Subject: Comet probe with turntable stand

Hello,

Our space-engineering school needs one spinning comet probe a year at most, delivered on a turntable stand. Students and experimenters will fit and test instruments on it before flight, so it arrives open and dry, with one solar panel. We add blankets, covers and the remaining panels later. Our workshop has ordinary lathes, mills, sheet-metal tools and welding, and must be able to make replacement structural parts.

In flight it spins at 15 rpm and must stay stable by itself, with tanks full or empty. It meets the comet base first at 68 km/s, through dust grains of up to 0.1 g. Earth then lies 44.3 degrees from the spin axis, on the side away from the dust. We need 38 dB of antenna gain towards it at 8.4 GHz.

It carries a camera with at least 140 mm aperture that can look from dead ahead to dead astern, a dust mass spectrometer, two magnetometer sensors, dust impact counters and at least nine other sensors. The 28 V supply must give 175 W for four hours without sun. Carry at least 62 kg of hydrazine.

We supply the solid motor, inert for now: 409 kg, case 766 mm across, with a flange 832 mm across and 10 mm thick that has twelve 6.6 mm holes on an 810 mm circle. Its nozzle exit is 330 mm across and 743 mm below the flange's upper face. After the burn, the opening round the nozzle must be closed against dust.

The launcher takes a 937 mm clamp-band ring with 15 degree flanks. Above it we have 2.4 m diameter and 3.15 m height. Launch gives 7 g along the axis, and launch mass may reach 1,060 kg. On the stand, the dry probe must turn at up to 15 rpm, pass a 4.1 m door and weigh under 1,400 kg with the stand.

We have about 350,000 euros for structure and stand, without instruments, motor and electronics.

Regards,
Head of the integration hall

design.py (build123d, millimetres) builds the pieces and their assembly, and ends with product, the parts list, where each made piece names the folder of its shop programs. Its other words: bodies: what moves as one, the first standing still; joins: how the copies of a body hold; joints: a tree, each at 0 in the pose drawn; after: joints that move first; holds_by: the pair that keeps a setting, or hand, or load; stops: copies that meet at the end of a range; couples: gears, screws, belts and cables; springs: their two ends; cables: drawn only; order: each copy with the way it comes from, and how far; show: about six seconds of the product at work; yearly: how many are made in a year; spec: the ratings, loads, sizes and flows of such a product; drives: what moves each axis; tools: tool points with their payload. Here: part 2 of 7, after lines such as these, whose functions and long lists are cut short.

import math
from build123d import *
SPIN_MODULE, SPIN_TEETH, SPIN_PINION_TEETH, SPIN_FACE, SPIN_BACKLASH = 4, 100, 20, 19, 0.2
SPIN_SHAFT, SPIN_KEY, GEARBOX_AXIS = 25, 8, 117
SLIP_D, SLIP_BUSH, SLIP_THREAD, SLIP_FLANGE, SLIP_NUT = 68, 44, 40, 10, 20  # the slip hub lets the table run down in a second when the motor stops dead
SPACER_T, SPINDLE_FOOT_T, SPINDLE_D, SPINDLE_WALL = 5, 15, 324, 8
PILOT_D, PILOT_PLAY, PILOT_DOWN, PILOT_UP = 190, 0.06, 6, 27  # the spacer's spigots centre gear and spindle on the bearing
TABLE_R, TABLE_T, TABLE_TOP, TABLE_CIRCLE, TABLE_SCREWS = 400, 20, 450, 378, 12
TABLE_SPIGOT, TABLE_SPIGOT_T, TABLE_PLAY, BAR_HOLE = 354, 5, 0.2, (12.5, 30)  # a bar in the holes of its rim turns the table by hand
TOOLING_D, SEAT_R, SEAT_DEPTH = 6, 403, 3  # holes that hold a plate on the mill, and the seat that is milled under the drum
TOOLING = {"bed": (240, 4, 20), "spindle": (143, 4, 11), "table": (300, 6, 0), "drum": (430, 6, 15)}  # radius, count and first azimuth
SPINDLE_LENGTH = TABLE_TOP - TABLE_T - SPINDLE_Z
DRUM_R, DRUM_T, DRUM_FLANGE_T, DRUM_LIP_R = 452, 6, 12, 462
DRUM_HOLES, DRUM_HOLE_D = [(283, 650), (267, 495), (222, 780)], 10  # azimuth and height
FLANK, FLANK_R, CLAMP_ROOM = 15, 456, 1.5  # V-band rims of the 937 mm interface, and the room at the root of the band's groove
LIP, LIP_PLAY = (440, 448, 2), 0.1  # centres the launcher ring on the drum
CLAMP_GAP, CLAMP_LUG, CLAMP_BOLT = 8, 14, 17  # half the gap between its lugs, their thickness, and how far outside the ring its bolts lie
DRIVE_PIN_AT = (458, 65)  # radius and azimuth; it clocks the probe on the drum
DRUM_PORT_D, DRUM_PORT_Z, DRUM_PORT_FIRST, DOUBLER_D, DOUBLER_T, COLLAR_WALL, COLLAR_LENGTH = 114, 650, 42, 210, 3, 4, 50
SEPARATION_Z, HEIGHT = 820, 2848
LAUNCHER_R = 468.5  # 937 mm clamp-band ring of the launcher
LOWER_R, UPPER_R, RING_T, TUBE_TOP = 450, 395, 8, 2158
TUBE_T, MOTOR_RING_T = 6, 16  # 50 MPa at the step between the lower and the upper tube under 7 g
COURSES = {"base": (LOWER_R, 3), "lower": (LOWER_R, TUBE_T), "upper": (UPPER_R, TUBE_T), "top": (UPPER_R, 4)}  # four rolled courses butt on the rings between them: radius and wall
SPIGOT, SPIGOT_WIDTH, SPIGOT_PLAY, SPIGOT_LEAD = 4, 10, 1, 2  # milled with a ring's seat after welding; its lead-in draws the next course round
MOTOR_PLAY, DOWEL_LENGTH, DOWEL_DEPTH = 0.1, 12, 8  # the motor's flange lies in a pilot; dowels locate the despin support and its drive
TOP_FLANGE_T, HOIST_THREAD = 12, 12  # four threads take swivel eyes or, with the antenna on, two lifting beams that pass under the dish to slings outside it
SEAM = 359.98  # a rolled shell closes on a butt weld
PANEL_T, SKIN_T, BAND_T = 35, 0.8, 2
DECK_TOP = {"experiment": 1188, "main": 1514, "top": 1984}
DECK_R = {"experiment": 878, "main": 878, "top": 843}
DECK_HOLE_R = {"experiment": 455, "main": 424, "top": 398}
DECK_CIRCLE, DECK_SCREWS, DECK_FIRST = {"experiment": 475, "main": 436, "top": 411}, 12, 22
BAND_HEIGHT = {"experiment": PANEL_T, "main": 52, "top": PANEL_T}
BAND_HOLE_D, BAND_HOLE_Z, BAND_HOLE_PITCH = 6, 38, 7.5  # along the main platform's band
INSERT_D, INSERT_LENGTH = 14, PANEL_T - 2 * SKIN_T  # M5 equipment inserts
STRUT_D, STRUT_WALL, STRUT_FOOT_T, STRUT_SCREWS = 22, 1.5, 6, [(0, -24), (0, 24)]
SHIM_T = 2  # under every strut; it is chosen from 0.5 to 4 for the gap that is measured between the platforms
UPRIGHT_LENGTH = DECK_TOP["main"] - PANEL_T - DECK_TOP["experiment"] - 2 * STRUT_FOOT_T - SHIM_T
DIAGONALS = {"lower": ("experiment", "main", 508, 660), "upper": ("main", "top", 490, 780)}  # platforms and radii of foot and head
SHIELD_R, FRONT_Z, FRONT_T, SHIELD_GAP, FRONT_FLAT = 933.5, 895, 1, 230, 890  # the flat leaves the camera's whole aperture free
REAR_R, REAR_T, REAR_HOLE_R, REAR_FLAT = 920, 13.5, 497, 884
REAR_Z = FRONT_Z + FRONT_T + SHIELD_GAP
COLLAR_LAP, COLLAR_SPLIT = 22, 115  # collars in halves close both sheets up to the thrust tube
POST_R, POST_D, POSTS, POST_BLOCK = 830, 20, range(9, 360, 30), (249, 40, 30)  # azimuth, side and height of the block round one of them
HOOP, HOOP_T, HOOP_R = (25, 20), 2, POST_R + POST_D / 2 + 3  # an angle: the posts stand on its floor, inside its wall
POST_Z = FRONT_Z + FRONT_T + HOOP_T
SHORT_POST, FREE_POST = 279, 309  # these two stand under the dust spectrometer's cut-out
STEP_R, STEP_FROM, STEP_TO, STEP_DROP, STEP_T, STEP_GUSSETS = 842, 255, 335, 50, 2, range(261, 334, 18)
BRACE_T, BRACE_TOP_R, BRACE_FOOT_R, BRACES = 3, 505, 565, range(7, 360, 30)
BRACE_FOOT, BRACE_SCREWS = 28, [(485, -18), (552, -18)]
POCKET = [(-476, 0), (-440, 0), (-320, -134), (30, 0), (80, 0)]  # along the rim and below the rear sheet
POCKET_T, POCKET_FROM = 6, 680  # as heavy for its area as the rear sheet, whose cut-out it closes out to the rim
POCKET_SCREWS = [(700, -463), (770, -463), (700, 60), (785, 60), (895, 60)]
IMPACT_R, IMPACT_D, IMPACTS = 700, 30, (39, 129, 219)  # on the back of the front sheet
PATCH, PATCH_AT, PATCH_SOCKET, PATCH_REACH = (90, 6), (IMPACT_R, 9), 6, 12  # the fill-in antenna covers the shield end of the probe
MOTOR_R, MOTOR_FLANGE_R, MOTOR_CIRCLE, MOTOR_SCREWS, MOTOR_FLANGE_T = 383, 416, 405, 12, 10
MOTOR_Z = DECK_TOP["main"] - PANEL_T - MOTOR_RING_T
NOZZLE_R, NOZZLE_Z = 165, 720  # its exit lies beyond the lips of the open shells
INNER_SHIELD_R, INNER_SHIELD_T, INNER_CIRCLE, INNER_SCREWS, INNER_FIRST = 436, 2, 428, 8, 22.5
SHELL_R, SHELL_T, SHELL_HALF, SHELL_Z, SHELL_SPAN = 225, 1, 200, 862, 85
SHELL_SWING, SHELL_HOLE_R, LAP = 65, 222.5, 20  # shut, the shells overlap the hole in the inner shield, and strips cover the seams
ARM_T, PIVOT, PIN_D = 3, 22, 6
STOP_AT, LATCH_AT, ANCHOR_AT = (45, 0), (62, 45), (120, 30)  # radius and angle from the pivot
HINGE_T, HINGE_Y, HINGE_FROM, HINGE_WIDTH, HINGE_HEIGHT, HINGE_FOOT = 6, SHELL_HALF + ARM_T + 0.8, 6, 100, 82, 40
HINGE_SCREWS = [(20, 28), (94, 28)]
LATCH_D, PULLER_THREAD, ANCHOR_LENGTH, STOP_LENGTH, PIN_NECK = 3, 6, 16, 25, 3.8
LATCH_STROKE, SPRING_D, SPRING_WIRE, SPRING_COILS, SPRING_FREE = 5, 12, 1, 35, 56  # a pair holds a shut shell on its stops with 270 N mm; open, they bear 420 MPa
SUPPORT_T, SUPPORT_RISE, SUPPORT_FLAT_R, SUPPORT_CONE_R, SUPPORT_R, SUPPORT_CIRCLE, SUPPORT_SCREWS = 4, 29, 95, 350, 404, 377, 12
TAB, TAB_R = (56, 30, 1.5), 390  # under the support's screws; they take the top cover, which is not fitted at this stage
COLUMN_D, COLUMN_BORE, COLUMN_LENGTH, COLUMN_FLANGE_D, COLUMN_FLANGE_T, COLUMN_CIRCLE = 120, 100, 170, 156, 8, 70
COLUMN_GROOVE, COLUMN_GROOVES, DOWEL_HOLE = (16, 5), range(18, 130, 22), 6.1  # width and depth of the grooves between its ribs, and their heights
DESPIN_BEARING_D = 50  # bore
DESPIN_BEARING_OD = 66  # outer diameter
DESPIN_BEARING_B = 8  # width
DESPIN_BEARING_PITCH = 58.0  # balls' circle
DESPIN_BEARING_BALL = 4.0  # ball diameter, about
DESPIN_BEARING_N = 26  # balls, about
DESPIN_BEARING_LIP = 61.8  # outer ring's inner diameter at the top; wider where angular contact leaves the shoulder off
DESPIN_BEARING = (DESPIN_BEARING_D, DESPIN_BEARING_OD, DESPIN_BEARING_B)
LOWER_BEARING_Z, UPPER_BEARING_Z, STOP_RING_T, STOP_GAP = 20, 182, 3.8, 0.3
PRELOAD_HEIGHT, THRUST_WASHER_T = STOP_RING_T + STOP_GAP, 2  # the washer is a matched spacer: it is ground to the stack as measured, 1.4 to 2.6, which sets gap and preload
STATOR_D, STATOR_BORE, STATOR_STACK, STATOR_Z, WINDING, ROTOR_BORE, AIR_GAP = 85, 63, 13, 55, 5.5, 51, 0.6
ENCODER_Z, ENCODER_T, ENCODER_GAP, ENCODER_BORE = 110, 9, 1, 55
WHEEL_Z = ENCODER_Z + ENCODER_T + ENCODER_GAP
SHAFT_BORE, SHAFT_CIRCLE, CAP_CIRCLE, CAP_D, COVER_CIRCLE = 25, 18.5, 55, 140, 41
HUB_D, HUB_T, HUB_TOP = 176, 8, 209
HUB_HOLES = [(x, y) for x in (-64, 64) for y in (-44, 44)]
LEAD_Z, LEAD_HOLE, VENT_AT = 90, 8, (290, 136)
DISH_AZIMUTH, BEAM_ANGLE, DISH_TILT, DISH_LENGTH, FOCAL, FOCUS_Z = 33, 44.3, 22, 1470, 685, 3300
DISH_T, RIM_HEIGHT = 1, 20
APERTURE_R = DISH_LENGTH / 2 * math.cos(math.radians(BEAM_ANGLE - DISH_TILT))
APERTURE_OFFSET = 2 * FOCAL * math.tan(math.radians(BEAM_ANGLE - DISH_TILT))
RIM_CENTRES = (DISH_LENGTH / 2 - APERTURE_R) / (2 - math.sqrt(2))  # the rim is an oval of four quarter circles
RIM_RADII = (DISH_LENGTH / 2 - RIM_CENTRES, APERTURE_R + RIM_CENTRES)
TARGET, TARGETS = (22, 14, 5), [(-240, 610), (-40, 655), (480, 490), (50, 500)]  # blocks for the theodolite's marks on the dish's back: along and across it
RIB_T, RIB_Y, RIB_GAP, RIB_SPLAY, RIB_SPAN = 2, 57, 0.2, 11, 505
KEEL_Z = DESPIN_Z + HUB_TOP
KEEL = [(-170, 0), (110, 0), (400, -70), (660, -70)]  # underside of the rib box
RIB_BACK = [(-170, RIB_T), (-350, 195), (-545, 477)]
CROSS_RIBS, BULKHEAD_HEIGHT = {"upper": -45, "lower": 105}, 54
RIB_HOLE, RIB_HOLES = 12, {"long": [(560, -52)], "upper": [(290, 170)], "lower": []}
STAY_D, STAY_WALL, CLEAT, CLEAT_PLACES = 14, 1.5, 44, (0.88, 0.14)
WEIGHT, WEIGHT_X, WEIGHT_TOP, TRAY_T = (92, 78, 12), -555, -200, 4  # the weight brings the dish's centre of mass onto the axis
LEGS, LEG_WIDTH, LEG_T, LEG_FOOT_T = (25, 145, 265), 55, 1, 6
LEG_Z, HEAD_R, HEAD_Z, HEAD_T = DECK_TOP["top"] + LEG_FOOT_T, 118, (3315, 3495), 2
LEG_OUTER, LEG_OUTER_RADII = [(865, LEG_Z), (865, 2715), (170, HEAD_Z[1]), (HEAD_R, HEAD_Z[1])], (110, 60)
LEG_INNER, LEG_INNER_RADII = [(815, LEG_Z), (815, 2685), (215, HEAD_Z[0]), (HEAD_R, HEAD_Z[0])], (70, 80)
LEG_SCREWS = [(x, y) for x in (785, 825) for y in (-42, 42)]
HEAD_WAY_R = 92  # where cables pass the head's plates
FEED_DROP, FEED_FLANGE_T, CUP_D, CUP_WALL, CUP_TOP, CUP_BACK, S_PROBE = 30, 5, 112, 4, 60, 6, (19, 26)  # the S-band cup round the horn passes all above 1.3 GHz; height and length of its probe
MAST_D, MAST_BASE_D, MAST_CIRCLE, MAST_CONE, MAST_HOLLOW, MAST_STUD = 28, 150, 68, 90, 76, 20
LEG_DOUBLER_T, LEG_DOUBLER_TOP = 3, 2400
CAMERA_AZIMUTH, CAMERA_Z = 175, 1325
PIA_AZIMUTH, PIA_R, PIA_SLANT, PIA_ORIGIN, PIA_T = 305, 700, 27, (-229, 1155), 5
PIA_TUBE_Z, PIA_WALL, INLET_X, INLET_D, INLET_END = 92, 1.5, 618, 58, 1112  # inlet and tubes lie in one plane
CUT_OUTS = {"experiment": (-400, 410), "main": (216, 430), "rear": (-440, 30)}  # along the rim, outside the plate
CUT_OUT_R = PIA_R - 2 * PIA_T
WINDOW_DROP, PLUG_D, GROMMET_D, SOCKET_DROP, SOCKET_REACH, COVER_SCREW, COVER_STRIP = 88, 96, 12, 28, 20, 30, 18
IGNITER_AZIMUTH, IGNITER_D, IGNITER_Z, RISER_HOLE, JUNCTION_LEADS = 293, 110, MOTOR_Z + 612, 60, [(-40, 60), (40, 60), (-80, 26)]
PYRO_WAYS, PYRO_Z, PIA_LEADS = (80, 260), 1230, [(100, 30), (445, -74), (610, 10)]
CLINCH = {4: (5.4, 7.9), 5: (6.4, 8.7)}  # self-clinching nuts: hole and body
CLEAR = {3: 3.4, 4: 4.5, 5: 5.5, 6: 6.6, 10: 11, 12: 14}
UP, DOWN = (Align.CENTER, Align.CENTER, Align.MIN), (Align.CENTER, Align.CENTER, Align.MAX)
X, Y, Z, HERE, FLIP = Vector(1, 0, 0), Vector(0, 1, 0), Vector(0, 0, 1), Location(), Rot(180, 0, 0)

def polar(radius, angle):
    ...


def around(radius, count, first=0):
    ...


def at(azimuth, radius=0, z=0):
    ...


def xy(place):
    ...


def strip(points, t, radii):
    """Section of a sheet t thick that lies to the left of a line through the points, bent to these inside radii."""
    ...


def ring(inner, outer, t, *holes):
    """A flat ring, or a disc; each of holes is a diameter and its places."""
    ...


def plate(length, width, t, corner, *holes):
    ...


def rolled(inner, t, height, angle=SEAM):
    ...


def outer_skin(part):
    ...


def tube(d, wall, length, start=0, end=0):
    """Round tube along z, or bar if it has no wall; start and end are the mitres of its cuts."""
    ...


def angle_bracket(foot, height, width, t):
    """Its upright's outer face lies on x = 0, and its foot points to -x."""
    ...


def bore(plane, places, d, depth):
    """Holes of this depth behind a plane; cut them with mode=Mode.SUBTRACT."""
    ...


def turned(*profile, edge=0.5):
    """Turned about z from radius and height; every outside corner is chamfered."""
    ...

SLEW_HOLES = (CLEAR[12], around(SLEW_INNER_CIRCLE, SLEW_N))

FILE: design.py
def make_gearbox_shaft():
    r, shoulder = SPIN_SHAFT / 2, SPIN_FACE + SLIP_FLANGE
    with BuildPart() as shaft:
        add(turned((0, -SLIP_NUT), (r, -SLIP_NUT), (r, shoulder), (r + 3, shoulder), (r + 3, 88), (0, 88)))
        Box(r + 3, SPIN_KEY - 0.04, 2 * SLIP_NUT - 4, align=(Align.MIN, Align.CENTER, Align.CENTER))  # its key
        add(bore(Plane.XY.offset(22 - SLIP_NUT), [(0, 0)], 10, 22), mode=Mode.SUBTRACT)
    return shaft.part


def make_turntable_motor():
    with BuildPart() as motor:
        add(turned((0, 0), (60, 0), (60, 12), (86, 12), (86, 112), (95, 112), (95, 136), (66, 148), (0, 148), edge=2))
        with Locations((0, 0, 62)):
            with PolarLocations(89, 24):
                Box(12, 6, 96)  # cooling fins
        with Locations((0, 0, 70), (0, 0, 90)):
            add(ring(88, 100, 4), mode=Mode.SUBTRACT)  # grooves across the fins
        with Locations(at(-45, 70, 108) * Rot(0, 90, 0)):
            Cylinder(22, 29, align=UP)  # brush cap
    return motor.part


def make_spindle_foot():
    return ring(PILOT_D / 2, SPINDLE_D / 2, SPINDLE_FOOT_T, SLEW_HOLES, (TOOLING_D, around(*TOOLING["spindle"])))


def make_spindle():
    return tube(SPINDLE_D, SPINDLE_WALL, SPINDLE_LENGTH)


TABLE_BORE, TABLE_HOLES = SPINDLE_D / 2 - SPINDLE_WALL - 8, around(TABLE_CIRCLE, TABLE_SCREWS)


def make_table():
    with BuildPart() as table:
        add(ring(TABLE_BORE, TABLE_R, TABLE_T, (12, TABLE_HOLES)))
        with Locations((0, 0, TABLE_T)):
            add(ring(TABLE_BORE, TABLE_SPIGOT - TABLE_PLAY, TABLE_SPIGOT_T))
        chamfer(table.edges().group_by(Axis.Z)[-1].sort_by(SortBy.RADIUS)[-1], 1)
        for k in range(TABLE_SCREWS):
            add(bore(Plane(at(360 * (k + 0.5) / TABLE_SCREWS, TABLE_R, TABLE_T / 2) * Rot(0, 90, 0)), [(0, 0)], *BAR_HOLE), mode=Mode.SUBTRACT)
        add(bore(Plane.XY.offset(TABLE_T + TABLE_SPIGOT_T), around(*TOOLING["table"]), TOOLING_D, TABLE_T + TABLE_SPIGOT_T), mode=Mode.SUBTRACT)
    return table.part


def make_drum_foot():
    with BuildPart() as foot:
        with Locations((0, 0, -SEAT_DEPTH)):
            add(ring(TABLE_SPIGOT, DRUM_LIP_R, DRUM_FLANGE_T + SEAT_DEPTH, (CLEAR[12], TABLE_HOLES), (TOOLING_D, around(*TOOLING["drum"]))))
        Cylinder(SEAT_R, SEAT_DEPTH, align=DOWN, mode=Mode.SUBTRACT)
    return foot.part


def flank(radius):
    """How much thinner a V-band rim is at this radius."""
    return (radius - FLANK_R) * math.tan(math.radians(FLANK))


def make_drum_rim():
    (inner, outer, high), t = LIP, DRUM_FLANGE_T
    with BuildPart() as rim:
        add(turned((inner, 0), (FLANK_R, 0), (LAUNCHER_R, flank(LAUNCHER_R)), (LAUNCHER_R, t), (outer, t), (outer, t + high - 0.5), (outer - 0.5, t + high), (inner, t + high), edge=0))
        add(bore(Plane.XY.offset(t), [polar(*DRIVE_PIN_AT)], PIN_D, t), mode=Mode.SUBTRACT)
    return rim.part


DRUM_Z = TABLE_TOP + DRUM_FLANGE_T


def make_drum():
    ports = [at(45 + 90 * k, DRUM_R, DRUM_PORT_Z - DRUM_Z) * Cylinder(DRUM_PORT_D / 2 + 0.8, 60, rotation=(0, 90, 0)) for k in range(4)]
    ports += [at(a + 45 - DRUM_PORT_FIRST, DRUM_R, z - DRUM_Z) * Cylinder(DRUM_HOLE_D / 2, 60, rotation=(0, 90, 0)) for a, z in DRUM_HOLES]
    skin = outer_skin(rolled(DRUM_R - DRUM_T, DRUM_T, SEPARATION_Z - DRUM_FLANGE_T - DRUM_Z)) - ports
    with BuildPart() as drum:
        thicken(skin, -DRUM_T)
    return drum.part


def make_port_doubler():
    half = math.degrees(math.asin((DOUBLER_D / 2 - 0.5) / (DRUM_R + DOUBLER_T)))  # short flats start it square in the rolls
    skin = outer_skin(Rot(0, 0, -half) * Pos(0, 0, -DOUBLER_D) * rolled(DRUM_R, DOUBLER_T, 2 * DOUBLER_D, 2 * half))
    skin &= Pos(DRUM_R - 30, 0, 0) * Rot(0, 90, 0) * ring(DRUM_PORT_D / 2 + 1, DOUBLER_D / 2, 60)
    with BuildPart() as doubler:
        thicken(skin, -DOUBLER_T)
    return doubler.part


def make_port_collar():
    return tube(DRUM_PORT_D, COLLAR_WALL, COLLAR_LENGTH)


def make_clamp_band():
    """One half, with a lug for a tension bolt at each end."""
    low, high, r = -DRUM_FLANGE_T, RING_T, LAUNCHER_R
    with BuildPart() as band:
        mouth, root = FLANK_R + 2, r + CLAMP_ROOM
        groove = [(mouth, high - flank(mouth)), (root, high - flank(root)), (root, low + flank(root)), (mouth, low + flank(mouth))]
        add(turned((mouth, low - 4), (root + 4, low - 4), (root + 4, high + 4), (mouth, high + 4), *groove, edge=0))
        split(bisect_by=Plane.XZ.offset(-CLAMP_GAP), keep=Keep.BOTTOM)
        with Locations(*[(s * (r + CLAMP_BOLT), CLAMP_GAP + CLAMP_LUG / 2, (low + high) / 2) for s in (-1, 1)]):
            Box(2 * (CLAMP_BOLT - CLAMP_ROOM - 2), CLAMP_LUG, 26)
            Cylinder(CLEAR[10] / 2, CLAMP_LUG, rotation=(90, 0, 0), mode=Mode.SUBTRACT)
    return band.part


# ---- Thrust tube, platforms and struts

def deck_screws(deck):
    return around(DECK_CIRCLE[deck], DECK_SCREWS, DECK_FIRST)


HOIST_POINTS, SUPPORT_DOWELS, COLUMN_DOWELS = around(SUPPORT_CIRCLE, 4, 45), around(SUPPORT_CIRCLE, 2, 15), around(COLUMN_CIRCLE, 2, 30)
SEAT_Z = {deck: top - PANEL_T for deck, top in DECK_TOP.items()}
COURSE_Z = {"base": (SEPARATION_Z + RING_T, SEAT_Z["experiment"] - RING_T), "lower": (SEAT_Z["experiment"], MOTOR_Z), "upper": (SEAT_Z["main"], SEAT_Z["top"] - RING_T), "top": (SEAT_Z["top"], TUBE_TOP - TOP_FLANGE_T)}
SPIGOT_R = {course: radius - wall - SPIGOT_PLAY for course, (radius, wall) in COURSES.items()}
TUBE_WAYS = {"lower": [(azimuth, PYRO_Z) for azimuth in PYRO_WAYS], "top": [(IGNITER_AZIMUTH, IGNITER_Z)]}
SEAT_RINGS = {"experiment": (SPIGOT_R["lower"], REAR_HOLE_R - 2), "top": (SPIGOT_R["top"], DECK_HOLE_R["main"] - 1)}  # radii of spigot and rim
MOTOR_RING, TOP_FLANGE = (MOTOR_R + 2, DECK_HOLE_R["experiment"] - 2), (SUPPORT_CIRCLE - 14, UPPER_R + 1.5)


def make_launcher_ring():
    inner, (groove_in, groove_out, deep) = MOTOR_FLANGE_R + 2, (LIP[0] - 1, LIP[1] + LIP_PLAY, LIP[2] + 0.5)
    with BuildPart() as part:
        add(turned((inner, 0), (groove_in, 0), (groove_in, deep), (groove_out, deep), (groove_out, 0), (LAUNCHER_R, 0), (LAUNCHER_R, RING_T - flank(LAUNCHER_R)), (FLANK_R, RING_T), (inner, RING_T), edge=0))
        top = Plane.XY.offset(RING_T)
        add(bore(top, around(INNER_CIRCLE, INNER_SCREWS, INNER_FIRST), 5, RING_T) + bore(top, [polar(*DRIVE_PIN_AT)], PIN_D + 1, RING_T), mode=Mode.SUBTRACT)
    return part.part


def make_course(which):
    (radius, wall), (low, high) = COURSES[which], COURSE_Z[which]
    with BuildPart() as shell:
        add(rolled(radius - wall, wall, high - low))
        for azimuth, z in TUBE_WAYS.get(which, []):
            add(bore(Plane(at(azimuth, radius + 1, z - low) * Rot(0, 90, 0)), [(0, 0)], GROMMET_D, wall + 2), mode=Mode.SUBTRACT)
    return shell.part


def make_seat_ring(deck):
    """Its seat carries a platform and the next course."""
    (spigot, rim), top = SEAT_RINGS[deck], RING_T + SPIGOT
    with BuildPart() as part:
        add(turned((spigot - SPIGOT_WIDTH, 0), (rim, 0), (rim, RING_T), (spigot, RING_T), (spigot, top - SPIGOT_LEAD), (spigot - SPIGOT_LEAD, top), (spigot - SPIGOT_WIDTH, top), edge=0))
        add(bore(Plane.XY.offset(RING_T), deck_screws(deck), 5, RING_T), mode=Mode.SUBTRACT)
    return part.part


def make_motor_ring():
    """The land on its underside centres the motor's flange inside it, and the lower tube round it."""
    (inner, outer), pilot, spigot, top = MOTOR_RING, MOTOR_FLANGE_R + MOTOR_PLAY, SPIGOT_R["lower"], Plane.XY.offset(MOTOR_RING_T)
    land = [(pilot, 0), (pilot, SPIGOT_LEAD - SPIGOT), (pilot + SPIGOT_LEAD, -SPIGOT), (spigot - SPIGOT_LEAD, -SPIGOT), (spigot, SPIGOT_LEAD - SPIGOT), (spigot, 0)]
    with BuildPart() as part:
        add(turned((inner, 0), *land, (outer, 0), (outer, MOTOR_RING_T), (inner, MOTOR_RING_T), edge=0))
        add(bore(top, deck_screws("main"), 5, MOTOR_RING_T + SPIGOT) + bore(top, around(MOTOR_CIRCLE, MOTOR_SCREWS), 6, MOTOR_RING_T), mode=Mode.SUBTRACT)
    return part.part


def make_top_flange():
    return ring(*TOP_FLANGE, TOP_FLANGE_T, (5, around(SUPPORT_CIRCLE, SUPPORT_SCREWS)), (HOIST_THREAD, HOIST_POINTS), (PIN_D, SUPPORT_DOWELS))


def make_brace():
    """Its foot is folded toward -y, and holds the front sheet's inner edge."""
    low = FRONT_Z + FRONT_T
    with BuildPart() as brace:
        with BuildSketch(Plane.YZ.offset(LOWER_R)):
            add(strip([(-BRACE_FOOT, low), (BRACE_T / 2, low), (BRACE_T / 2, REAR_Z)], BRACE_T, BRACE_T))
        extrude(amount=BRACE_FOOT_R - LOWER_R)
        with BuildSketch(Plane.XZ):
            Polygon((BRACE_FOOT_R, FRONT_Z + 70), (BRACE_FOOT_R, REAR_Z), (BRACE_TOP_R, REAR_Z), (BRACE_TOP_R, REAR_Z - 30), align=None)
        extrude(amount=BRACE_T, both=True, mode=Mode.SUBTRACT)
        add(bore(Plane.XY.offset(low + BRACE_T), BRACE_SCREWS, CLINCH[4][0], BRACE_T), mode=Mode.SUBTRACT)
    return brace.part


def brace_screws(k):
    """The inner (0) or the outer (1) screw of every brace."""
    return [xy(at(azimuth) * Pos(BRACE_SCREWS[k])) for azimuth in BRACES]


def cut_out(level):
    """The room that the dust spectrometer takes from a platform or from the rear sheet."""
    start, end = CUT_OUTS[level]
    return at(PIA_AZIMUTH, CUT_OUT_R) * Pos(0, start) * RectangleRounded(400, end - start, 5, align=Align.MIN)


def deck_layer(deck, hole, t):
    room = cut_out(deck) if deck in CUT_OUTS else None
    with BuildPart() as layer:
        with BuildSketch():
            Circle(DECK_R[deck])
            Circle(DECK_HOLE_R[deck], mode=Mode.SUBTRACT)
            if room:
                add(room, mode=Mode.SUBTRACT)
            for d, places in [(hole, INSERTS[deck] + deck_screws(deck)), *WAYS[deck]]:
                with Locations(*places):
                    Circle(d / 2, mode=Mode.SUBTRACT)
        extrude(amount=t)
    return layer.part


def make_skin(deck):
    return deck_layer(deck, CLEAR[5], SKIN_T)


def make_core(deck):
    return deck_layer(deck, INSERT_D + 0.2, INSERT_LENGTH)


def make_insert(hole):
    return turned((hole / 2, 0), (INSERT_D / 2, 0), (INSERT_D / 2, INSERT_LENGTH), (hole / 2, INSERT_LENGTH), edge=0.3)


def band_arc(deck):
    """Where a platform's edge band starts, and how far it runs."""
    if deck not in CUT_OUTS:
        return 0, SEAM
    start, end = (math.degrees(math.asin(y / DECK_R[deck])) for y in CUT_OUTS[deck])
    return PIA_AZIMUTH + end + 0.2, round(359.6 - end + start, 1)


def make_edge_band(deck):
    span = band_arc(deck)[1]
    with BuildPart() as band:
        add(rolled(DECK_R[deck] + 0.1, BAND_T, BAND_HEIGHT[deck], span))
        if deck == "main":
            rim = [Plane(at(k * BAND_HOLE_PITCH, DECK_R[deck] + 3, BAND_HOLE_Z) * Rot(0, 90, 0)) for k in range(1, round(span / BAND_HOLE_PITCH))]
            add([hole for plane in rim for hole in bore(plane, [(0, 0)], BAND_HOLE_D, 4)], mode=Mode.SUBTRACT)
    return band.part


def make_upright_strut():
    return tube(STRUT_D, STRUT_WALL, UPRIGHT_LENGTH)


def diagonal(which):
    """Lean from upright and length of a diagonal strut."""
    below, above, foot, head = DIAGONALS[which]
    rise = DECK_TOP[above] - PANEL_T - DECK_TOP[below] - 2 * STRUT_FOOT_T - SHIM_T
    return math.degrees(math.atan2(head - foot, rise)), math.hypot(head - foot, rise)


def make_diagonal_strut(which):
    lean, length = diagonal(which)
    return tube(STRUT_D, STRUT_WALL, length, lean, lean)


def make_strut_foot(t=STRUT_FOOT_T):
    return plate(STRUT_D + 10, 2 * STRUT_SCREWS[1][1] + 20, t, 10, (CLEAR[5], STRUT_SCREWS), (5, [(0, 0)]))  # the middle hole vents the tube


# ---- Dust shield

def sector(inner, outer, start, end):
    return Rot(0, 0, start) * Face.revolve(Edge.make_line((inner, 0), (outer, 0)), end - start, Axis.Z)


def make_front_sheet():
    with BuildPart() as sheet:
        with BuildSketch():
            Circle(SHIELD_R)
            Circle(LAUNCHER_R + 8, mode=Mode.SUBTRACT)
            add(sector(STEP_R, SHIELD_R + 10, STEP_FROM, STEP_TO), mode=Mode.SUBTRACT)
            with Locations(at(CAMERA_AZIMUTH, FRONT_FLAT)):
                Rectangle(100, 700, align=(Align.MIN, Align.CENTER), mode=Mode.SUBTRACT)
            for d, places in ((CLEAR[5], [polar(POST_R, a) for a in POSTS]), (CLEAR[4], brace_screws(0) + brace_screws(1)), (PATCH_SOCKET + 2, [polar(*PATCH_AT)])):
                with Locations(*places):
                    Circle(d / 2, mode=Mode.SUBTRACT)
        extrude(amount=FRONT_T)
    return sheet.part


def make_step_wall():
    return rolled(STEP_R - STEP_T, STEP_T, STEP_DROP - FRONT_T, STEP_TO - STEP_FROM)


def make_step_sheet():
    with BuildPart() as sheet:
        with BuildSketch():
            add(sector(STEP_R - STEP_T - 3, SHIELD_R, STEP_FROM, STEP_TO))
            with Locations(xy(INLET_TOP)):
                Circle(15, mode=Mode.SUBTRACT)  # lets dust reach the spectrometer's inlet
        extrude(amount=FRONT_T)
    return sheet.part


def make_step_gusset():
    with BuildPart() as gusset:
        with BuildSketch():
            Polygon((0, 0), (SHIELD_R - STEP_R - 1, 0), (SHIELD_R - STEP_R - 1, 3), (4, STEP_DROP - FRONT_T), (0, STEP_DROP - FRONT_T), align=None)
        extrude(amount=STEP_T)
    return gusset.part


def make_shield_hoop():
    with BuildPart() as hoop:
        add(rolled(HOOP_R - HOOP[0], HOOP[0], HOOP_T, 359.9))
        add(rolled(HOOP_R - HOOP_T, HOOP_T, HOOP[1], 359.9))
        add(bore(Plane.XY.offset(HOOP_T), [polar(POST_R, a) for a in POSTS], CLEAR[5], HOOP_T), mode=Mode.SUBTRACT)
    return hoop.part


def make_post(length=REAR_Z - POST_Z):
    with BuildPart() as post:
        Cylinder(POST_D / 2, length, align=UP)
        with Locations((0, 0, 0), (0, 0, length - 20)):
            Cylinder(2.5, 20, align=UP, mode=Mode.SUBTRACT)
    return post.part


def make_post_block():
    _, side, height = POST_BLOCK
    with BuildPart() as block:
        Box(side, side, height, align=UP)
        Cylinder(POST_D / 2 + 0.1, height, align=UP, mode=Mode.SUBTRACT)
    return block.part


POCKET_SLOPE = math.degrees(math.atan2(POCKET[1][1] - POCKET[2][1], POCKET[2][0] - POCKET[1][0]))
SHORT_POST_LENGTH = REAR_Z - POST_Z - (polar(POST_R, SHORT_POST - PIA_AZIMUTH)[1] - POCKET[1][0]) * math.tan(math.radians(POCKET_SLOPE)) - POCKET_T / math.cos(math.radians(POCKET_SLOPE))


def make_short_post():
    with BuildPart() as post:
        add(tube(POST_D, 0, SHORT_POST_LENGTH, end=POCKET_SLOPE))
        Cylinder(2.5, 20, align=UP, mode=Mode.SUBTRACT)
    return post.part


def make_stud(length):
    return turned((0, -length), (2.5, -length), (2.5, 0), (0, 0))


def make_post_spacer():
    return ring(CLEAR[5] / 2, POST_D / 2, DECK_TOP["experiment"] - PANEL_T - REAR_Z - REAR_T)


def make_rear_sheet():
    room = cut_out("rear")
    with BuildPart() as sheet:
        with BuildSketch():
            Circle(REAR_R)
            Circle(REAR_HOLE_R, mode=Mode.SUBTRACT)
            add(room, mode=Mode.SUBTRACT)
            with Locations(at(CAMERA_AZIMUTH, REAR_FLAT)):
                Rectangle(100, 700, align=(Align.MIN, Align.CENTER), mode=Mode.SUBTRACT)  # the camera's baffle swings past
            with Locations(Pos(xy(INLET_TOP)) * at(PIA_AZIMUTH + 20, 60)):
                SlotCenterToCenter(120, INLET_D + 10, mode=Mode.SUBTRACT)
            with Locations(*[polar(POST_R, a) for a in POSTS if a != SHORT_POST]):
                Circle(CLEAR[5] / 2, mode=Mode.SUBTRACT)
            with Locations(*[at(PIA_AZIMUTH) * Pos(p) for p in POCKET_SCREWS]):
                Circle(2.5, mode=Mode.SUBTRACT)
        extrude(amount=REAR_T)
    return sheet.part


def make_collar(outer, t, *holes):
    """One half, toward +y."""
    with BuildPart() as collar:
        add(ring(LOWER_R + 0.3, outer, t, *holes))
        split(bisect_by=Plane.XZ.offset(-0.05), keep=Keep.BOTTOM)
    return collar.part


def make_front_collar():
    return make_collar(LAUNCHER_R + 8 + COLLAR_LAP, FRONT_T, (CLEAR[4], [xy(at(-COLLAR_SPLIT) * Pos(p)) for p in brace_screws(0)]))


def make_rear_collar():
    return make_collar(REAR_HOLE_R - 0.1, REAR_T)


def make_impact_sensor():
    return turned((0, 0), (IMPACT_D / 2, 0), (IMPACT_D / 2, 10), (5, 10), (5, 16), (0, 16))


def make_shield_pocket():
    with BuildPart() as folded:
        with BuildSketch(Plane.YZ.offset(POCKET_FROM)):
            add(strip(POCKET[::-1], POCKET_T, 2 * POCKET_T))
        extrude(amount=REAR_R)
    skin = [face & Cylinder(REAR_R, 400) for face in folded.faces() if face.normal_at().Z > 0.3]
    with BuildPart() as pocket:
        thicken([face for piece in skin for face in piece.faces()], -POCKET_T)
        add(bore(Plane.XY, POCKET_SCREWS, CLEAR[5], POCKET_T) + bore(Plane.XY, [polar(POST_R, FREE_POST - PIA_AZIMUTH)], POST_D + 2, POCKET_T), mode=Mode.SUBTRACT)
    return pocket.part


def make_fill_in_antenna():
    """A patch on the front sheet's outer face; its socket stands through the sheet."""
    with BuildPart() as antenna:
        add(plate(PATCH[0], PATCH[0], PATCH[1], 6))
        Cylinder(PATCH_SOCKET / 2, PATCH_REACH, align=DOWN)
    return antenna.part


# ---- Solid motor and nozzle closure

def make_motor_case():
    with BuildPart() as case:
        with BuildSketch(Plane.XZ):
            with Locations((0, 90), (0, 290)):
                Ellipse(MOTOR_R, 310)
            with Locations((0, 190)):
                Rectangle(2 * MOTOR_R, 200)
            with Locations((0, 590)):
                Rectangle(IGNITER_D, 70)  # igniter boss
            with Locations((MOTOR_R - 4, 0)):
                Rectangle(4, 90, align=Align.MIN)  # skirt
                Rectangle(MOTOR_FLANGE_R - MOTOR_R + 4, MOTOR_FLANGE_T, align=(Align.MIN, Align.MAX))
            with Locations((0, 120)):
                Rectangle(130, 760, mode=Mode.SUBTRACT)  # bore of the grain
            split(bisect_by=Plane.YZ)
        revolve(axis=Axis.Z)
        add(bore(Plane.XY, around(MOTOR_CIRCLE, MOTOR_SCREWS), CLEAR[6], MOTOR_FLANGE_T), mode=Mode.SUBTRACT)
    return case.part


def make_motor_nozzle():
    end = NOZZLE_Z - MOTOR_Z
    return turned((NOZZLE_R - 7, end), (NOZZLE_R, end), (56, -250), (65, -230), (65, -150), (52, -150), (32, -220), edge=0)


RIM_SCREWS = [p for p in around(INNER_CIRCLE, INNER_SCREWS, INNER_FIRST) if p[0] > 0]
BRACKET_SCREWS = [(x, s * (HINGE_Y + y)) for x, y in HINGE_SCREWS for s in (-1, 1)]


def make_inner_shield():
    """One half, which carries one shell."""
    with BuildPart() as shield:
        add(ring(0, INNER_SHIELD_R, INNER_SHIELD_T, (CLEAR[5], RIM_SCREWS + BRACKET_SCREWS)))
        with BuildSketch():
            Circle(SHELL_HOLE_R)
            Rectangle(SHELL_R - 26, 2 * SHELL_R)  # room for the arms
            Rectangle(3 * SHELL_R, 2 * HINGE_Y + 2, mode=Mode.INTERSECT)
        extrude(amount=INNER_SHIELD_T, mode=Mode.SUBTRACT)
        split(bisect_by=Plane.YZ.offset(0.3))
    return shield.part


def make_nozzle_shell():
    """Nearly a quarter sphere, without its poles, hollow side up, about the sphere's centre."""
    x = (SHELL_R + 9) * math.tan(math.radians(SHELL_SPAN / 2))
    with BuildPart() as shell:
        Sphere(SHELL_R, rotation=(90, 0, 0))
        Sphere(SHELL_R - SHELL_T, rotation=(90, 0, 0), mode=Mode.SUBTRACT)
        with BuildSketch(Plane.XZ):
            Polygon((0, -1), (x, -SHELL_R - 10), (-x, -SHELL_R - 10), align=None)
        extrude(amount=SHELL_HALF, both=True, mode=Mode.INTERSECT)
    return shell.part


def make_seam_strip():
    return plate(LAP, INNER_SHIELD_R - HINGE_Y - 4, 1, 2)


LAP_ARC = round(2 * math.degrees(math.asin(SHELL_HALF / SHELL_R)))


def make_lap_strip():
    return rolled(SHELL_R + 0.05, SHELL_T, LAP, LAP_ARC)


def make_shell_arm():
    """Closes the end of a shut shell; the pivot is the origin."""
    with BuildPart() as arm:
        with BuildSketch():
            with Locations((-PIVOT, PIVOT)):
                Circle(math.sqrt(SHELL_R**2 - SHELL_HALF**2) + 1)
            with Locations((0.7 - PIVOT, PIVOT - 0.7)):
                Rectangle(SHELL_R, SHELL_R, align=(Align.MIN, Align.MAX), mode=Mode.INTERSECT)
            fillet(vertices().sort_by_distance((-PIVOT, PIVOT))[0], PIVOT - 0.7)
            SlotArc(Edge.make_line(polar(LATCH_AT[0], ANCHOR_AT[1] / 3), polar(*ANCHOR_AT)), 18)  # horn for the spring
            SlotArc(Edge.make_circle(STOP_AT[0], start_angle=STOP_AT[1] - SHELL_SWING, end_angle=STOP_AT[1]), PIN_D + 0.2, mode=Mode.SUBTRACT)
            for d, place in ((PIN_D + 0.1, (0, 0)), (PIN_D, polar(*ANCHOR_AT)), (LATCH_D + 0.5, polar(LATCH_AT[0], LATCH_AT[1] - SHELL_SWING))):
                with Locations(place):
                    Circle(d / 2, mode=Mode.SUBTRACT)
        extrude(amount=ARM_T)
    return arm.part


def from_pivot(radius=0, angle=0):
    """A place on a hinge bracket: along it and above the inner shield."""
    x, z = polar(radius, angle)
    return PIVOT + x, SHELL_Z - PIVOT - SEPARATION_Z + z


def make_hinge_bracket(latch):
    """The bracket that carries the pin puller stands on +y, and its mate on -y."""
    side = 1 if latch else -1
    face, along = Plane((0, 0, 0), (0, 1, 0), (1, 0, 0)), lambda places: [(side * x, z) for x, z in places]
    with BuildPart() as bracket:
        with Locations((0, side * (HINGE_FROM + HINGE_WIDTH / 2))):
            add(angle_bracket(HINGE_FOOT, HINGE_HEIGHT, HINGE_WIDTH, HINGE_T))
        add(bore(face, along([from_pivot(), from_pivot(*STOP_AT)]), PIN_D, HINGE_T) + bore(face, [from_pivot(*LATCH_AT)] * latch, PULLER_THREAD, HINGE_T), mode=Mode.SUBTRACT)
        add(bore(Plane.XY.offset(HINGE_T), [(-y, x) for x, y in along(HINGE_SCREWS)], 5, HINGE_T), mode=Mode.SUBTRACT)
    return bracket.part


def make_pin_puller():
    r = LATCH_D / 2 + 0.05
    return turned((r, -HINGE_T), (PULLER_THREAD / 2, -HINGE_T), (PULLER_THREAD / 2, 0), (10, 0), (10, 40), (0, 40), (0, 14 + LATCH_STROKE), (6.05, 14 + LATCH_STROKE), (6.05, 8), (r, 8), edge=0)


def make_puller_pin():
    tip = 0.8 - HINGE_T - LATCH_STROKE  # fired, it lies 0.8 inside the bracket's face
    return turned((0, tip), (LATCH_D / 2, tip), (LATCH_D / 2, 8), (6, 8), (6, 14), (0, 14), edge=0.2)


SPRING_SPAN = math.dist(polar(*STOP_AT), polar(ANCHOR_AT[0], ANCHOR_AT[1] + SHELL_SWING)) - PIN_D


def make_closure_spring():
    """The room that its coils and hooks take."""
    return tube(SPRING_D, SPRING_WIRE, SPRING_SPAN)


# ---- Despin drive

SUPPORT_LINE = [(10, SUPPORT_T), (SUPPORT_FLAT_R, SUPPORT_T), (SUPPORT_CONE_R, SUPPORT_T + SUPPORT_RISE), (SUPPORT_R, SUPPORT_T + SUPPORT_RISE)]


def make_despin_support():
    with BuildPart() as support:
        with BuildSketch(Plane.XZ):
            add(strip(SUPPORT_LINE[::-1], SUPPORT_T, 40))
        revolve(axis=Axis.Z)
        add(bore(Plane.XY.offset(SUPPORT_T), around(COLUMN_CIRCLE, 6), CLINCH[5][0], SUPPORT_T), mode=Mode.SUBTRACT)
        add(bore(Plane.XY.offset(SUPPORT_T + SUPPORT_RISE), around(SUPPORT_CIRCLE, SUPPORT_SCREWS), CLEAR[5], SUPPORT_T), mode=Mode.SUBTRACT)
        add(bore(Plane.XY.offset(SUPPORT_T + SUPPORT_RISE), HOIST_POINTS, CLEAR[HOIST_THREAD], SUPPORT_T), mode=Mode.SUBTRACT)
        for z, places in ((SUPPORT_T, COLUMN_DOWELS), (SUPPORT_T + SUPPORT_RISE, SUPPORT_DOWELS)):
            add(bore(Plane.XY.offset(z), [(x, -y) for x, y in places], DOWEL_HOLE, SUPPORT_T), mode=Mode.SUBTRACT)
    return support.part


def make_cover_tab():
    return plate(*TAB, 4, (CLEAR[5], [(SUPPORT_CIRCLE - TAB_R, 0)]), (CLEAR[4], [(TAB[0] / 2 - 7, 0)]))


def make_despin_housing(grooves=COLUMN_GROOVES):
    seat, shoulder = DESPIN_BEARING[1] / 2 + 0.02, LOWER_BEARING_Z + DESPIN_BEARING[2] + THRUST_WASHER_T + PRELOAD_HEIGHT  # the outer ring slides in its seat
    with BuildPart() as housing:
        add(turned((48, 0), (COLUMN_FLANGE_D / 2, 0), (COLUMN_FLANGE_D / 2, COLUMN_FLANGE_T), (COLUMN_D / 2, COLUMN_FLANGE_T), (COLUMN_D / 2, COLUMN_LENGTH), (COLUMN_BORE / 2, COLUMN_LENGTH),
                   (COLUMN_BORE / 2, ENCODER_Z), (46, ENCODER_Z), (46, STATOR_Z + 20), (STATOR_D / 2 + 0.025, STATOR_Z + 20), (STATOR_D / 2 + 0.025, STATOR_Z), (STATOR_D / 2 - 1.2, STATOR_Z), (STATOR_D / 2 - 1.2, STATOR_Z - 10),
                   (27, STATOR_Z - 10), (27, shoulder), (seat, shoulder), (seat, 8), (48, 8)))
        add(bore(Plane.XY.offset(COLUMN_FLANGE_T), around(COLUMN_CIRCLE, 6), CLEAR[5], COLUMN_FLANGE_T) + bore(Plane.XY.offset(COLUMN_LENGTH), around(CAP_CIRCLE, 6), 4, 13), mode=Mode.SUBTRACT)
        add(bore(Plane.XY.offset(19), around(COVER_CIRCLE, 3), 4, 11) + bore(Plane.XY.offset(COLUMN_FLANGE_T), COLUMN_DOWELS, PIN_D, COLUMN_FLANGE_T), mode=Mode.SUBTRACT)
        for z in grooves:
            with Locations((0, 0, z)):
                add(ring(COLUMN_D / 2 - COLUMN_GROOVE[1], COLUMN_D, COLUMN_GROOVE[0]), mode=Mode.SUBTRACT)
        for angle, z in ((90, ENCODER_Z + ENCODER_T / 2 + 1), (120, LEAD_Z), VENT_AT):  # the encoder's lead, the motor's, and a vent
            add(bore(Plane(at(angle, COLUMN_D / 2, z) * Rot(0, 90, 0)), [(0, 0)], LEAD_HOLE + 1, 16), mode=Mode.SUBTRACT)
    return housing.part


def make_despin_cap():
    seat, z = DESPIN_BEARING[1] / 2, UPPER_BEARING_Z - COLUMN_LENGTH
    with BuildPart() as cap:
        add(turned((seat - 2, -5), (COLUMN_BORE / 2 - 0.02, -5), (COLUMN_BORE / 2 - 0.02, 0), (CAP_D / 2, 0), (CAP_D / 2, 8), (44, 8), (44, 30), (seat, 30), (seat, z), (seat - 2, z)))
        add(bore(Plane.XY.offset(8), around(CAP_CIRCLE, 6), CLEAR[4], 8), mode=Mode.SUBTRACT)
    return cap.part


SHAFT_TOP = UPPER_BEARING_Z + DESPIN_BEARING[2]

def make_despin_shaft():
    seat, rotor, collar = DESPIN_BEARING[0] / 2 - 0.005, ROTOR_BORE / 2 - 0.015, STATOR_Z + STATOR_STACK + 2
    with BuildPart() as shaft:
        add(turned((SHAFT_BORE / 2, LOWER_BEARING_Z), (seat, LOWER_BEARING_Z), (seat, 46), (rotor, 46), (rotor, collar), (29, collar), (29, WHEEL_Z), (ENCODER_BORE / 2 - 0.05, WHEEL_Z),
                   (ENCODER_BORE / 2 - 0.05, UPPER_BEARING_Z), (seat, UPPER_BEARING_Z), (seat, SHAFT_TOP), (SHAFT_BORE / 2, SHAFT_TOP)))
        add(bore(Plane.XY.offset(SHAFT_TOP), around(SHAFT_CIRCLE, 3), 5, 16) + bore(Plane.XY.offset(LOWER_BEARING_Z + 13), around(SHAFT_CIRCLE, 3), 4, 13), mode=Mode.SUBTRACT)
    return shaft.part


def make_despin_hub():
    top, gap = HUB_TOP - SHAFT_TOP, DESPIN_BEARING[1] / 2 - 0.5  # the narrow gap to the cap is the seal
    with BuildPart() as hub:
        add(turned((0, -5), (SHAFT_BORE / 2 - 0.03, -5), (SHAFT_BORE / 2 - 0.03, 0), (27.5, 0), (27.5, 2), (gap, 2), (gap, top - HUB_T), (HUB_D / 2, top - HUB_T), (HUB_D / 2, top), (0, top)))
        add(bore(Plane.XY.offset(top), around(SHAFT_CIRCLE, 3), CLEAR[5], top) + bore(Plane.XY.offset(top), HUB_HOLES, CLEAR[5], HUB_T), mode=Mode.SUBTRACT)
    return hub.part


def make_shaft_plate():
    return ring(0, 27.5, 3, (CLEAR[4], around(SHAFT_CIRCLE, 3)))


def make_despin_cover():
    return ring(1.5, 47.5, 2, (CLEAR[4], around(COVER_CIRCLE, 3)))  # the centre hole is the purge port


def make_preload_spring():
    """The room that the wave spring takes."""
    return ring(DESPIN_BEARING[1] / 2 - 2.6, DESPIN_BEARING[1] / 2 - 0.2, PRELOAD_HEIGHT)


def make_thrust_washer():
    return ring(DESPIN_BEARING_PITCH / 2 - 0.5, DESPIN_BEARING[1] / 2 - 0.2, THRUST_WASHER_T)


def make_stop_ring():
    """Lies inside the wave spring, and takes over from it when a side load on the dish pushes the lower bearing back."""
    return ring(DESPIN_BEARING[0] / 2 + 1, DESPIN_BEARING[1] / 2 - 2.9, STOP_RING_T)


def despin_bearing_helper(bore, outer, lip):  # a ring with the balls' groove; lip is the diameter next to the balls at the top
    with BuildPart() as ring:
        with BuildSketch(Plane.XZ):
            with Locations(((bore + outer) / 4, DESPIN_BEARING_B / 2)):
                Rectangle((outer - bore) / 2, DESPIN_BEARING_B)
            chamfer(vertices(), DESPIN_BEARING_B * 0.04)
            with Locations((DESPIN_BEARING_PITCH / 2, DESPIN_BEARING_B / 2)):
                Circle(DESPIN_BEARING_BALL * 0.52, mode=Mode.SUBTRACT)
                Rectangle(lip - DESPIN_BEARING_PITCH, DESPIN_BEARING_B / 2, align=(Align.CENTER, Align.MIN), mode=Mode.SUBTRACT)
        revolve(axis=Axis.Z)
    return ring.part


def make_despin_bearing_outer_ring():
    return despin_bearing_helper(DESPIN_BEARING_PITCH + DESPIN_BEARING_BALL * 0.6, DESPIN_BEARING_OD, DESPIN_BEARING_LIP)


def make_despin_bearing_inner_ring():
    return despin_bearing_helper(DESPIN_BEARING_D, DESPIN_BEARING_PITCH - DESPIN_BEARING_BALL * 0.6, DESPIN_BEARING_PITCH + DESPIN_BEARING_BALL * 0.6)


def make_despin_bearing_balls():
    with BuildPart() as balls:
        with BuildSketch(Plane.XZ):  # the cage, open towards the bottom
            with Locations((DESPIN_BEARING_PITCH / 2, DESPIN_BEARING_B / 2 + DESPIN_BEARING_BALL * 0.2)):
                Rectangle(DESPIN_BEARING_BALL * 0.35, DESPIN_BEARING_BALL * 0.8)
        revolve(axis=Axis.Z)
        with Locations((0, 0, DESPIN_BEARING_B / 2)):
            with PolarLocations(DESPIN_BEARING_PITCH / 2, DESPIN_BEARING_N):
                Sphere(DESPIN_BEARING_BALL / 2)
    return balls.part


def make_despin_stator():
    with BuildPart() as stack:
        add(ring(STATOR_BORE / 2, STATOR_D / 2, STATOR_STACK))
        with PolarLocations(STATOR_BORE / 2, 18):
            Box(2.4, 1.2, STATOR_STACK, align=UP, mode=Mode.SUBTRACT)
    return stack.part


def make_despin_windings():
    with BuildPart() as windings:
        with Locations((0, 0, -WINDING), (0, 0, STATOR_STACK)):
            add(ring(STATOR_BORE / 2 + 1.3, STATOR_D / 2 - 2.2, WINDING))
    return windings.part


def make_despin_rotor():
    with BuildPart() as rotor:
        add(ring(ROTOR_BORE / 2, STATOR_BORE / 2 - AIR_GAP, STATOR_STACK + 4))
        with PolarLocations(STATOR_BORE / 2 - AIR_GAP, 20):
            Box(6, 0.5, STATOR_STACK + 4, align=UP, mode=Mode.SUBTRACT)  # between the magnets
    return rotor.part


def make_encoder_stator():
    r = COLUMN_BORE / 2 - 0.05
    return turned((32, 0), (r, 0), (r, ENCODER_T), (32, ENCODER_T))


def make_encoder_rotor():
    return turned((ENCODER_BORE / 2, 0), (46, 0), (46, 3), (32, 3), (32, 8), (ENCODER_BORE / 2, 8))


# ---- Dish

PARABOLOID = Pos(0, 0, FOCUS_Z - KEEL_Z) * Rot(0, BEAM_ANGLE, 0) * Pos(0, 0, -FOCAL)  # its vertex and axis, from the hub's face
DISH_AT = PARABOLOID * Pos(APERTURE_OFFSET, 0, (APERTURE_OFFSET**2 + APERTURE_R**2) / (4 * FOCAL)) * Rot(0, DISH_TILT - BEAM_ANGLE, 0)  # middle of the rim


def behind_dish(depth):
    """All that lies behind the reflecting face by more than depth, with the rim level about the origin."""
    half, steps = APERTURE_R + 140, ((-1, 1), (0, -1), (1, 1))
    net = [[Pos(APERTURE_OFFSET + a * half, b * half, (APERTURE_OFFSET * (APERTURE_OFFSET + 2 * a * half) + (p + q) * half**2) / (4 * FOCAL)) for b, q in steps] for a, p in steps]
    face = Face.make_bezier_surface([[(Pos(0, 0, -depth) * DISH_AT.inverse() * PARABOLOID * p).position for p in row] for row in net])
    return Solid.extrude(face, (0, 0, -700 - 10 * depth))


def oval(more=0):
    """The outline of the dish, larger by so much."""
    joint = Vector(polar(RIM_RADII[0] + more, 45)) + X * RIM_CENTRES
    ends = [(joint.X * a, joint.Y * b) for a, b in ((1, 1), (-1, 1), (-1, -1), (1, -1))]
    return Face(Wire([Edge.make_three_point_arc(ends[k - 1], polar((APERTURE_R if k % 2 else DISH_LENGTH / 2) + more, 90 * k), ends[k]) for k in range(4)]))


def make_reflector(side=1):
    """One half of the dish; the halves meet over the rib box."""
    with BuildPart() as half:
        with BuildSketch(Plane.XY.offset(20)):
            add(oval())
            split(bisect_by=Plane.XZ.offset(-0.02), keep=Keep.BOTTOM)
        extrude(amount=-250)
        add(behind_dish(0), mode=Mode.INTERSECT)
        add(behind_dish(DISH_T), mode=Mode.SUBTRACT)
    return half.part if side > 0 else mirror(half.part, Plane.XZ)


def make_dish_rim():
    with BuildPart() as rim:
        with BuildSketch(Plane.XY.offset(DISH_T)):
            add(oval(RIB_GAP / 2 + DISH_T))
            add(oval(RIB_GAP / 2), mode=Mode.SUBTRACT)
            Rectangle(DISH_LENGTH, RIB_GAP, align=(Align.MIN, Align.MAX), mode=Mode.SUBTRACT)  # its ends butt here
        extrude(amount=-RIM_HEIGHT)
    return rim.part


def make_dish_target():
    return plate(*TARGET, 2)


def on_dish(along, across):
    """A place on the dish's back, with z standing off it."""
    x = APERTURE_OFFSET + along * APERTURE_R / (DISH_LENGTH / 2)
    face = Plane((x, across, (x**2 + across**2) / (4 * FOCAL)), (2 * FOCAL, 0, x), (x, across, -2 * FOCAL))
    return DISH_AT * Pos(0, 0, -DISH_T - 0.02) * DISH_AT.inverse() * PARABOLOID * Location(face)


def rib(plane, holes, *outline):
    """A flat rib, cut to the dish's back where that crosses the plane."""
    back = Location(plane).inverse() * DISH_AT * behind_dish(DISH_T + RIB_GAP)
    with BuildPart() as part:
        with BuildSketch():
            add((Face(Wire.make_polygon(outline)) & back).faces().sort_by(SortBy.AREA)[-1])
        extrude(amount=RIB_T)
        for place in holes:
            add(bore(Plane.XY.offset(RIB_T), [place], RIB_HOLE, RIB_T), mode=Mode.SUBTRACT)
    return part.part


LONG_RIB = Plane.XZ.offset(RIB_Y)


def cross_plane(which):
    return Plane((CROSS_RIBS[which], -RIB_Y - RIB_T * (1 + math.sin(math.radians(RIB_SPLAY))), 0), (*polar(1, 270 - RIB_SPLAY), 0), (*polar(1, 180 - RIB_SPLAY), 0))


def make_long_rib():
    return rib(LONG_RIB, RIB_HOLES["long"], *RIB_BACK[::-1], *[(x, z + RIB_T + 0.1 * (z < 0 or x > 0)) for x, z in KEEL[1:]], (780, -48), (780, 600), (RIB_BACK[-1][0], 600))


def make_cross_rib(which):
    tip = {"upper": 287, "lower": 209}[which]
    return rib(cross_plane(which), RIB_HOLES[which], (0, RIB_T), (60, RIB_T), (RIB_SPAN, tip), (RIB_SPAN, 600), (0, 600))


def make_bulkhead():
    return plate(2 * RIB_Y, BULKHEAD_HEIGHT, RIB_T, 1, (24, [(0, 0)]))


def make_keel():
    with BuildPart() as keel:
        with BuildSketch(Plane.XZ):
            add(strip(KEEL, RIB_T, RIB_T))
        extrude(amount=RIB_Y + RIB_T + 3, both=True)
        add(bore(Plane.XY.offset(RIB_T), HUB_HOLES, CLINCH[5][0], RIB_T) + bore(Plane.XY.offset(RIB_T), [(0, 0)], 52, RIB_T), mode=Mode.SUBTRACT)
    return keel.part


def make_stay_cleat():
    return plate(CLEAT, 2 * (RIB_Y + RIB_T + 3), RIB_T, 3)


BACK_SLOPE = math.degrees(math.atan2(RIB_BACK[1][1] - RIB_BACK[0][1], RIB_BACK[0][0] - RIB_BACK[1][0]))
CLEATS = [Pos(RIB_BACK[0][0] + s * (RIB_BACK[1][0] - RIB_BACK[0][0]), 0, RIB_BACK[0][1] + s * (RIB_BACK[1][1] - RIB_BACK[0][1])) * Rot(0, BACK_SLOPE, 0) * Pos(0, 0, -RIB_T) for s in CLEAT_PLACES]


def stay(k):
    """Foot, lean from upright and length of the upper (0) or lower (1) stay."""
    foot = Vector(WEIGHT_X + 28 * k - 4, 0, WEIGHT_TOP + TRAY_T)
    way = CLEATS[k].position - foot
    return foot, math.degrees(math.atan2(way.X, way.Z)), way.length


def make_stay(k):
    _, lean, length = stay(k)
    return tube(STAY_D, STAY_WALL, length, lean, lean - BACK_SLOPE)


WEIGHT_SCREWS = [(-36, -24), (-36, 24)]


def make_weight_tray():
    return plate(WEIGHT[0], WEIGHT[1], TRAY_T, 5, (CLEAR[6], WEIGHT_SCREWS))


def make_balance_weight():
    with BuildPart() as weight:
        Box(*WEIGHT, align=DOWN)
        add(bore(Plane.XY, WEIGHT_SCREWS, 6, WEIGHT[2]), mode=Mode.SUBTRACT)
    return weight.part


# ---- Tripod

def make_leg_side(straps=False):
    with BuildPart() as side:
        with BuildSketch():
            Polygon(*LEG_OUTER, *LEG_INNER[::-1], align=None)
            for point, radius in zip(LEG_OUTER[1:3] + LEG_INNER[1:3], LEG_OUTER_RADII + LEG_INNER_RADII):
                fillet(vertices().sort_by_distance(point)[0], radius)
        extrude(amount=LEG_T)
        if straps:
            add(bore(Plane.XY.offset(LEG_T), strap_screws(), CLINCH[4][0], LEG_T), mode=Mode.SUBTRACT)
    return side.part


def make_leg_doubler():
    with BuildPart() as doubler:
        with BuildSketch():
            with Locations(LEG_INNER[0]):
                RectangleRounded(LEG_OUTER[0][0] - LEG_INNER[0][0], LEG_DOUBLER_TOP - LEG_Z, 2, align=Align.MIN)
        extrude(amount=LEG_DOUBLER_T)
    return doubler.part


def leg_strip(line, radii):
    with BuildPart() as part:
        with BuildSketch(Plane.XZ):
            add(strip(line, LEG_T, radii))
        extrude(amount=LEG_WIDTH / 2 - LEG_T, both=True)
    return part.part


def make_leg_back():
    return leg_strip(LEG_OUTER, tuple(r - LEG_T for r in LEG_OUTER_RADII))


def make_leg_belly():
    return leg_strip(LEG_INNER[::-1], LEG_INNER_RADII[::-1])


def make_leg_foot():
    with BuildPart() as foot:
        with Locations((LEG_SCREWS[0][0] + 36, 0)):
            add(plate(100, 112, LEG_FOOT_T, 8))
        add(bore(Plane.XY.offset(LEG_FOOT_T), LEG_SCREWS, CLEAR[5], LEG_FOOT_T) + bore(Plane.XY.offset(LEG_FOOT_T), [(LEG_INNER[0][0] + 20, 0)], 6, LEG_FOOT_T), mode=Mode.SUBTRACT)
    return foot.part


HEAD_SCREWS = around(MAST_CIRCLE, 3, 60)


def make_head_plate():
    """Top and bottom of the head: the antenna's or the feed's screws, and three ways for cables."""
    with BuildPart() as head:
        with BuildSketch():
            Polygon(*[xy(at(a, HEAD_R) * Pos(0, y)) for a in (0, 120, 240) for y in (-LEG_WIDTH / 2, LEG_WIDTH / 2)], align=None)
            Circle(CUP_D / 2 + 0.3, mode=Mode.SUBTRACT)
            for d, places in ((CLINCH[4][0], HEAD_SCREWS), (GROMMET_D, around(HEAD_WAY_R, 3))):
                with Locations(*places):
                    Circle(d / 2, mode=Mode.SUBTRACT)
        extrude(amount=HEAD_T)
    return head.part
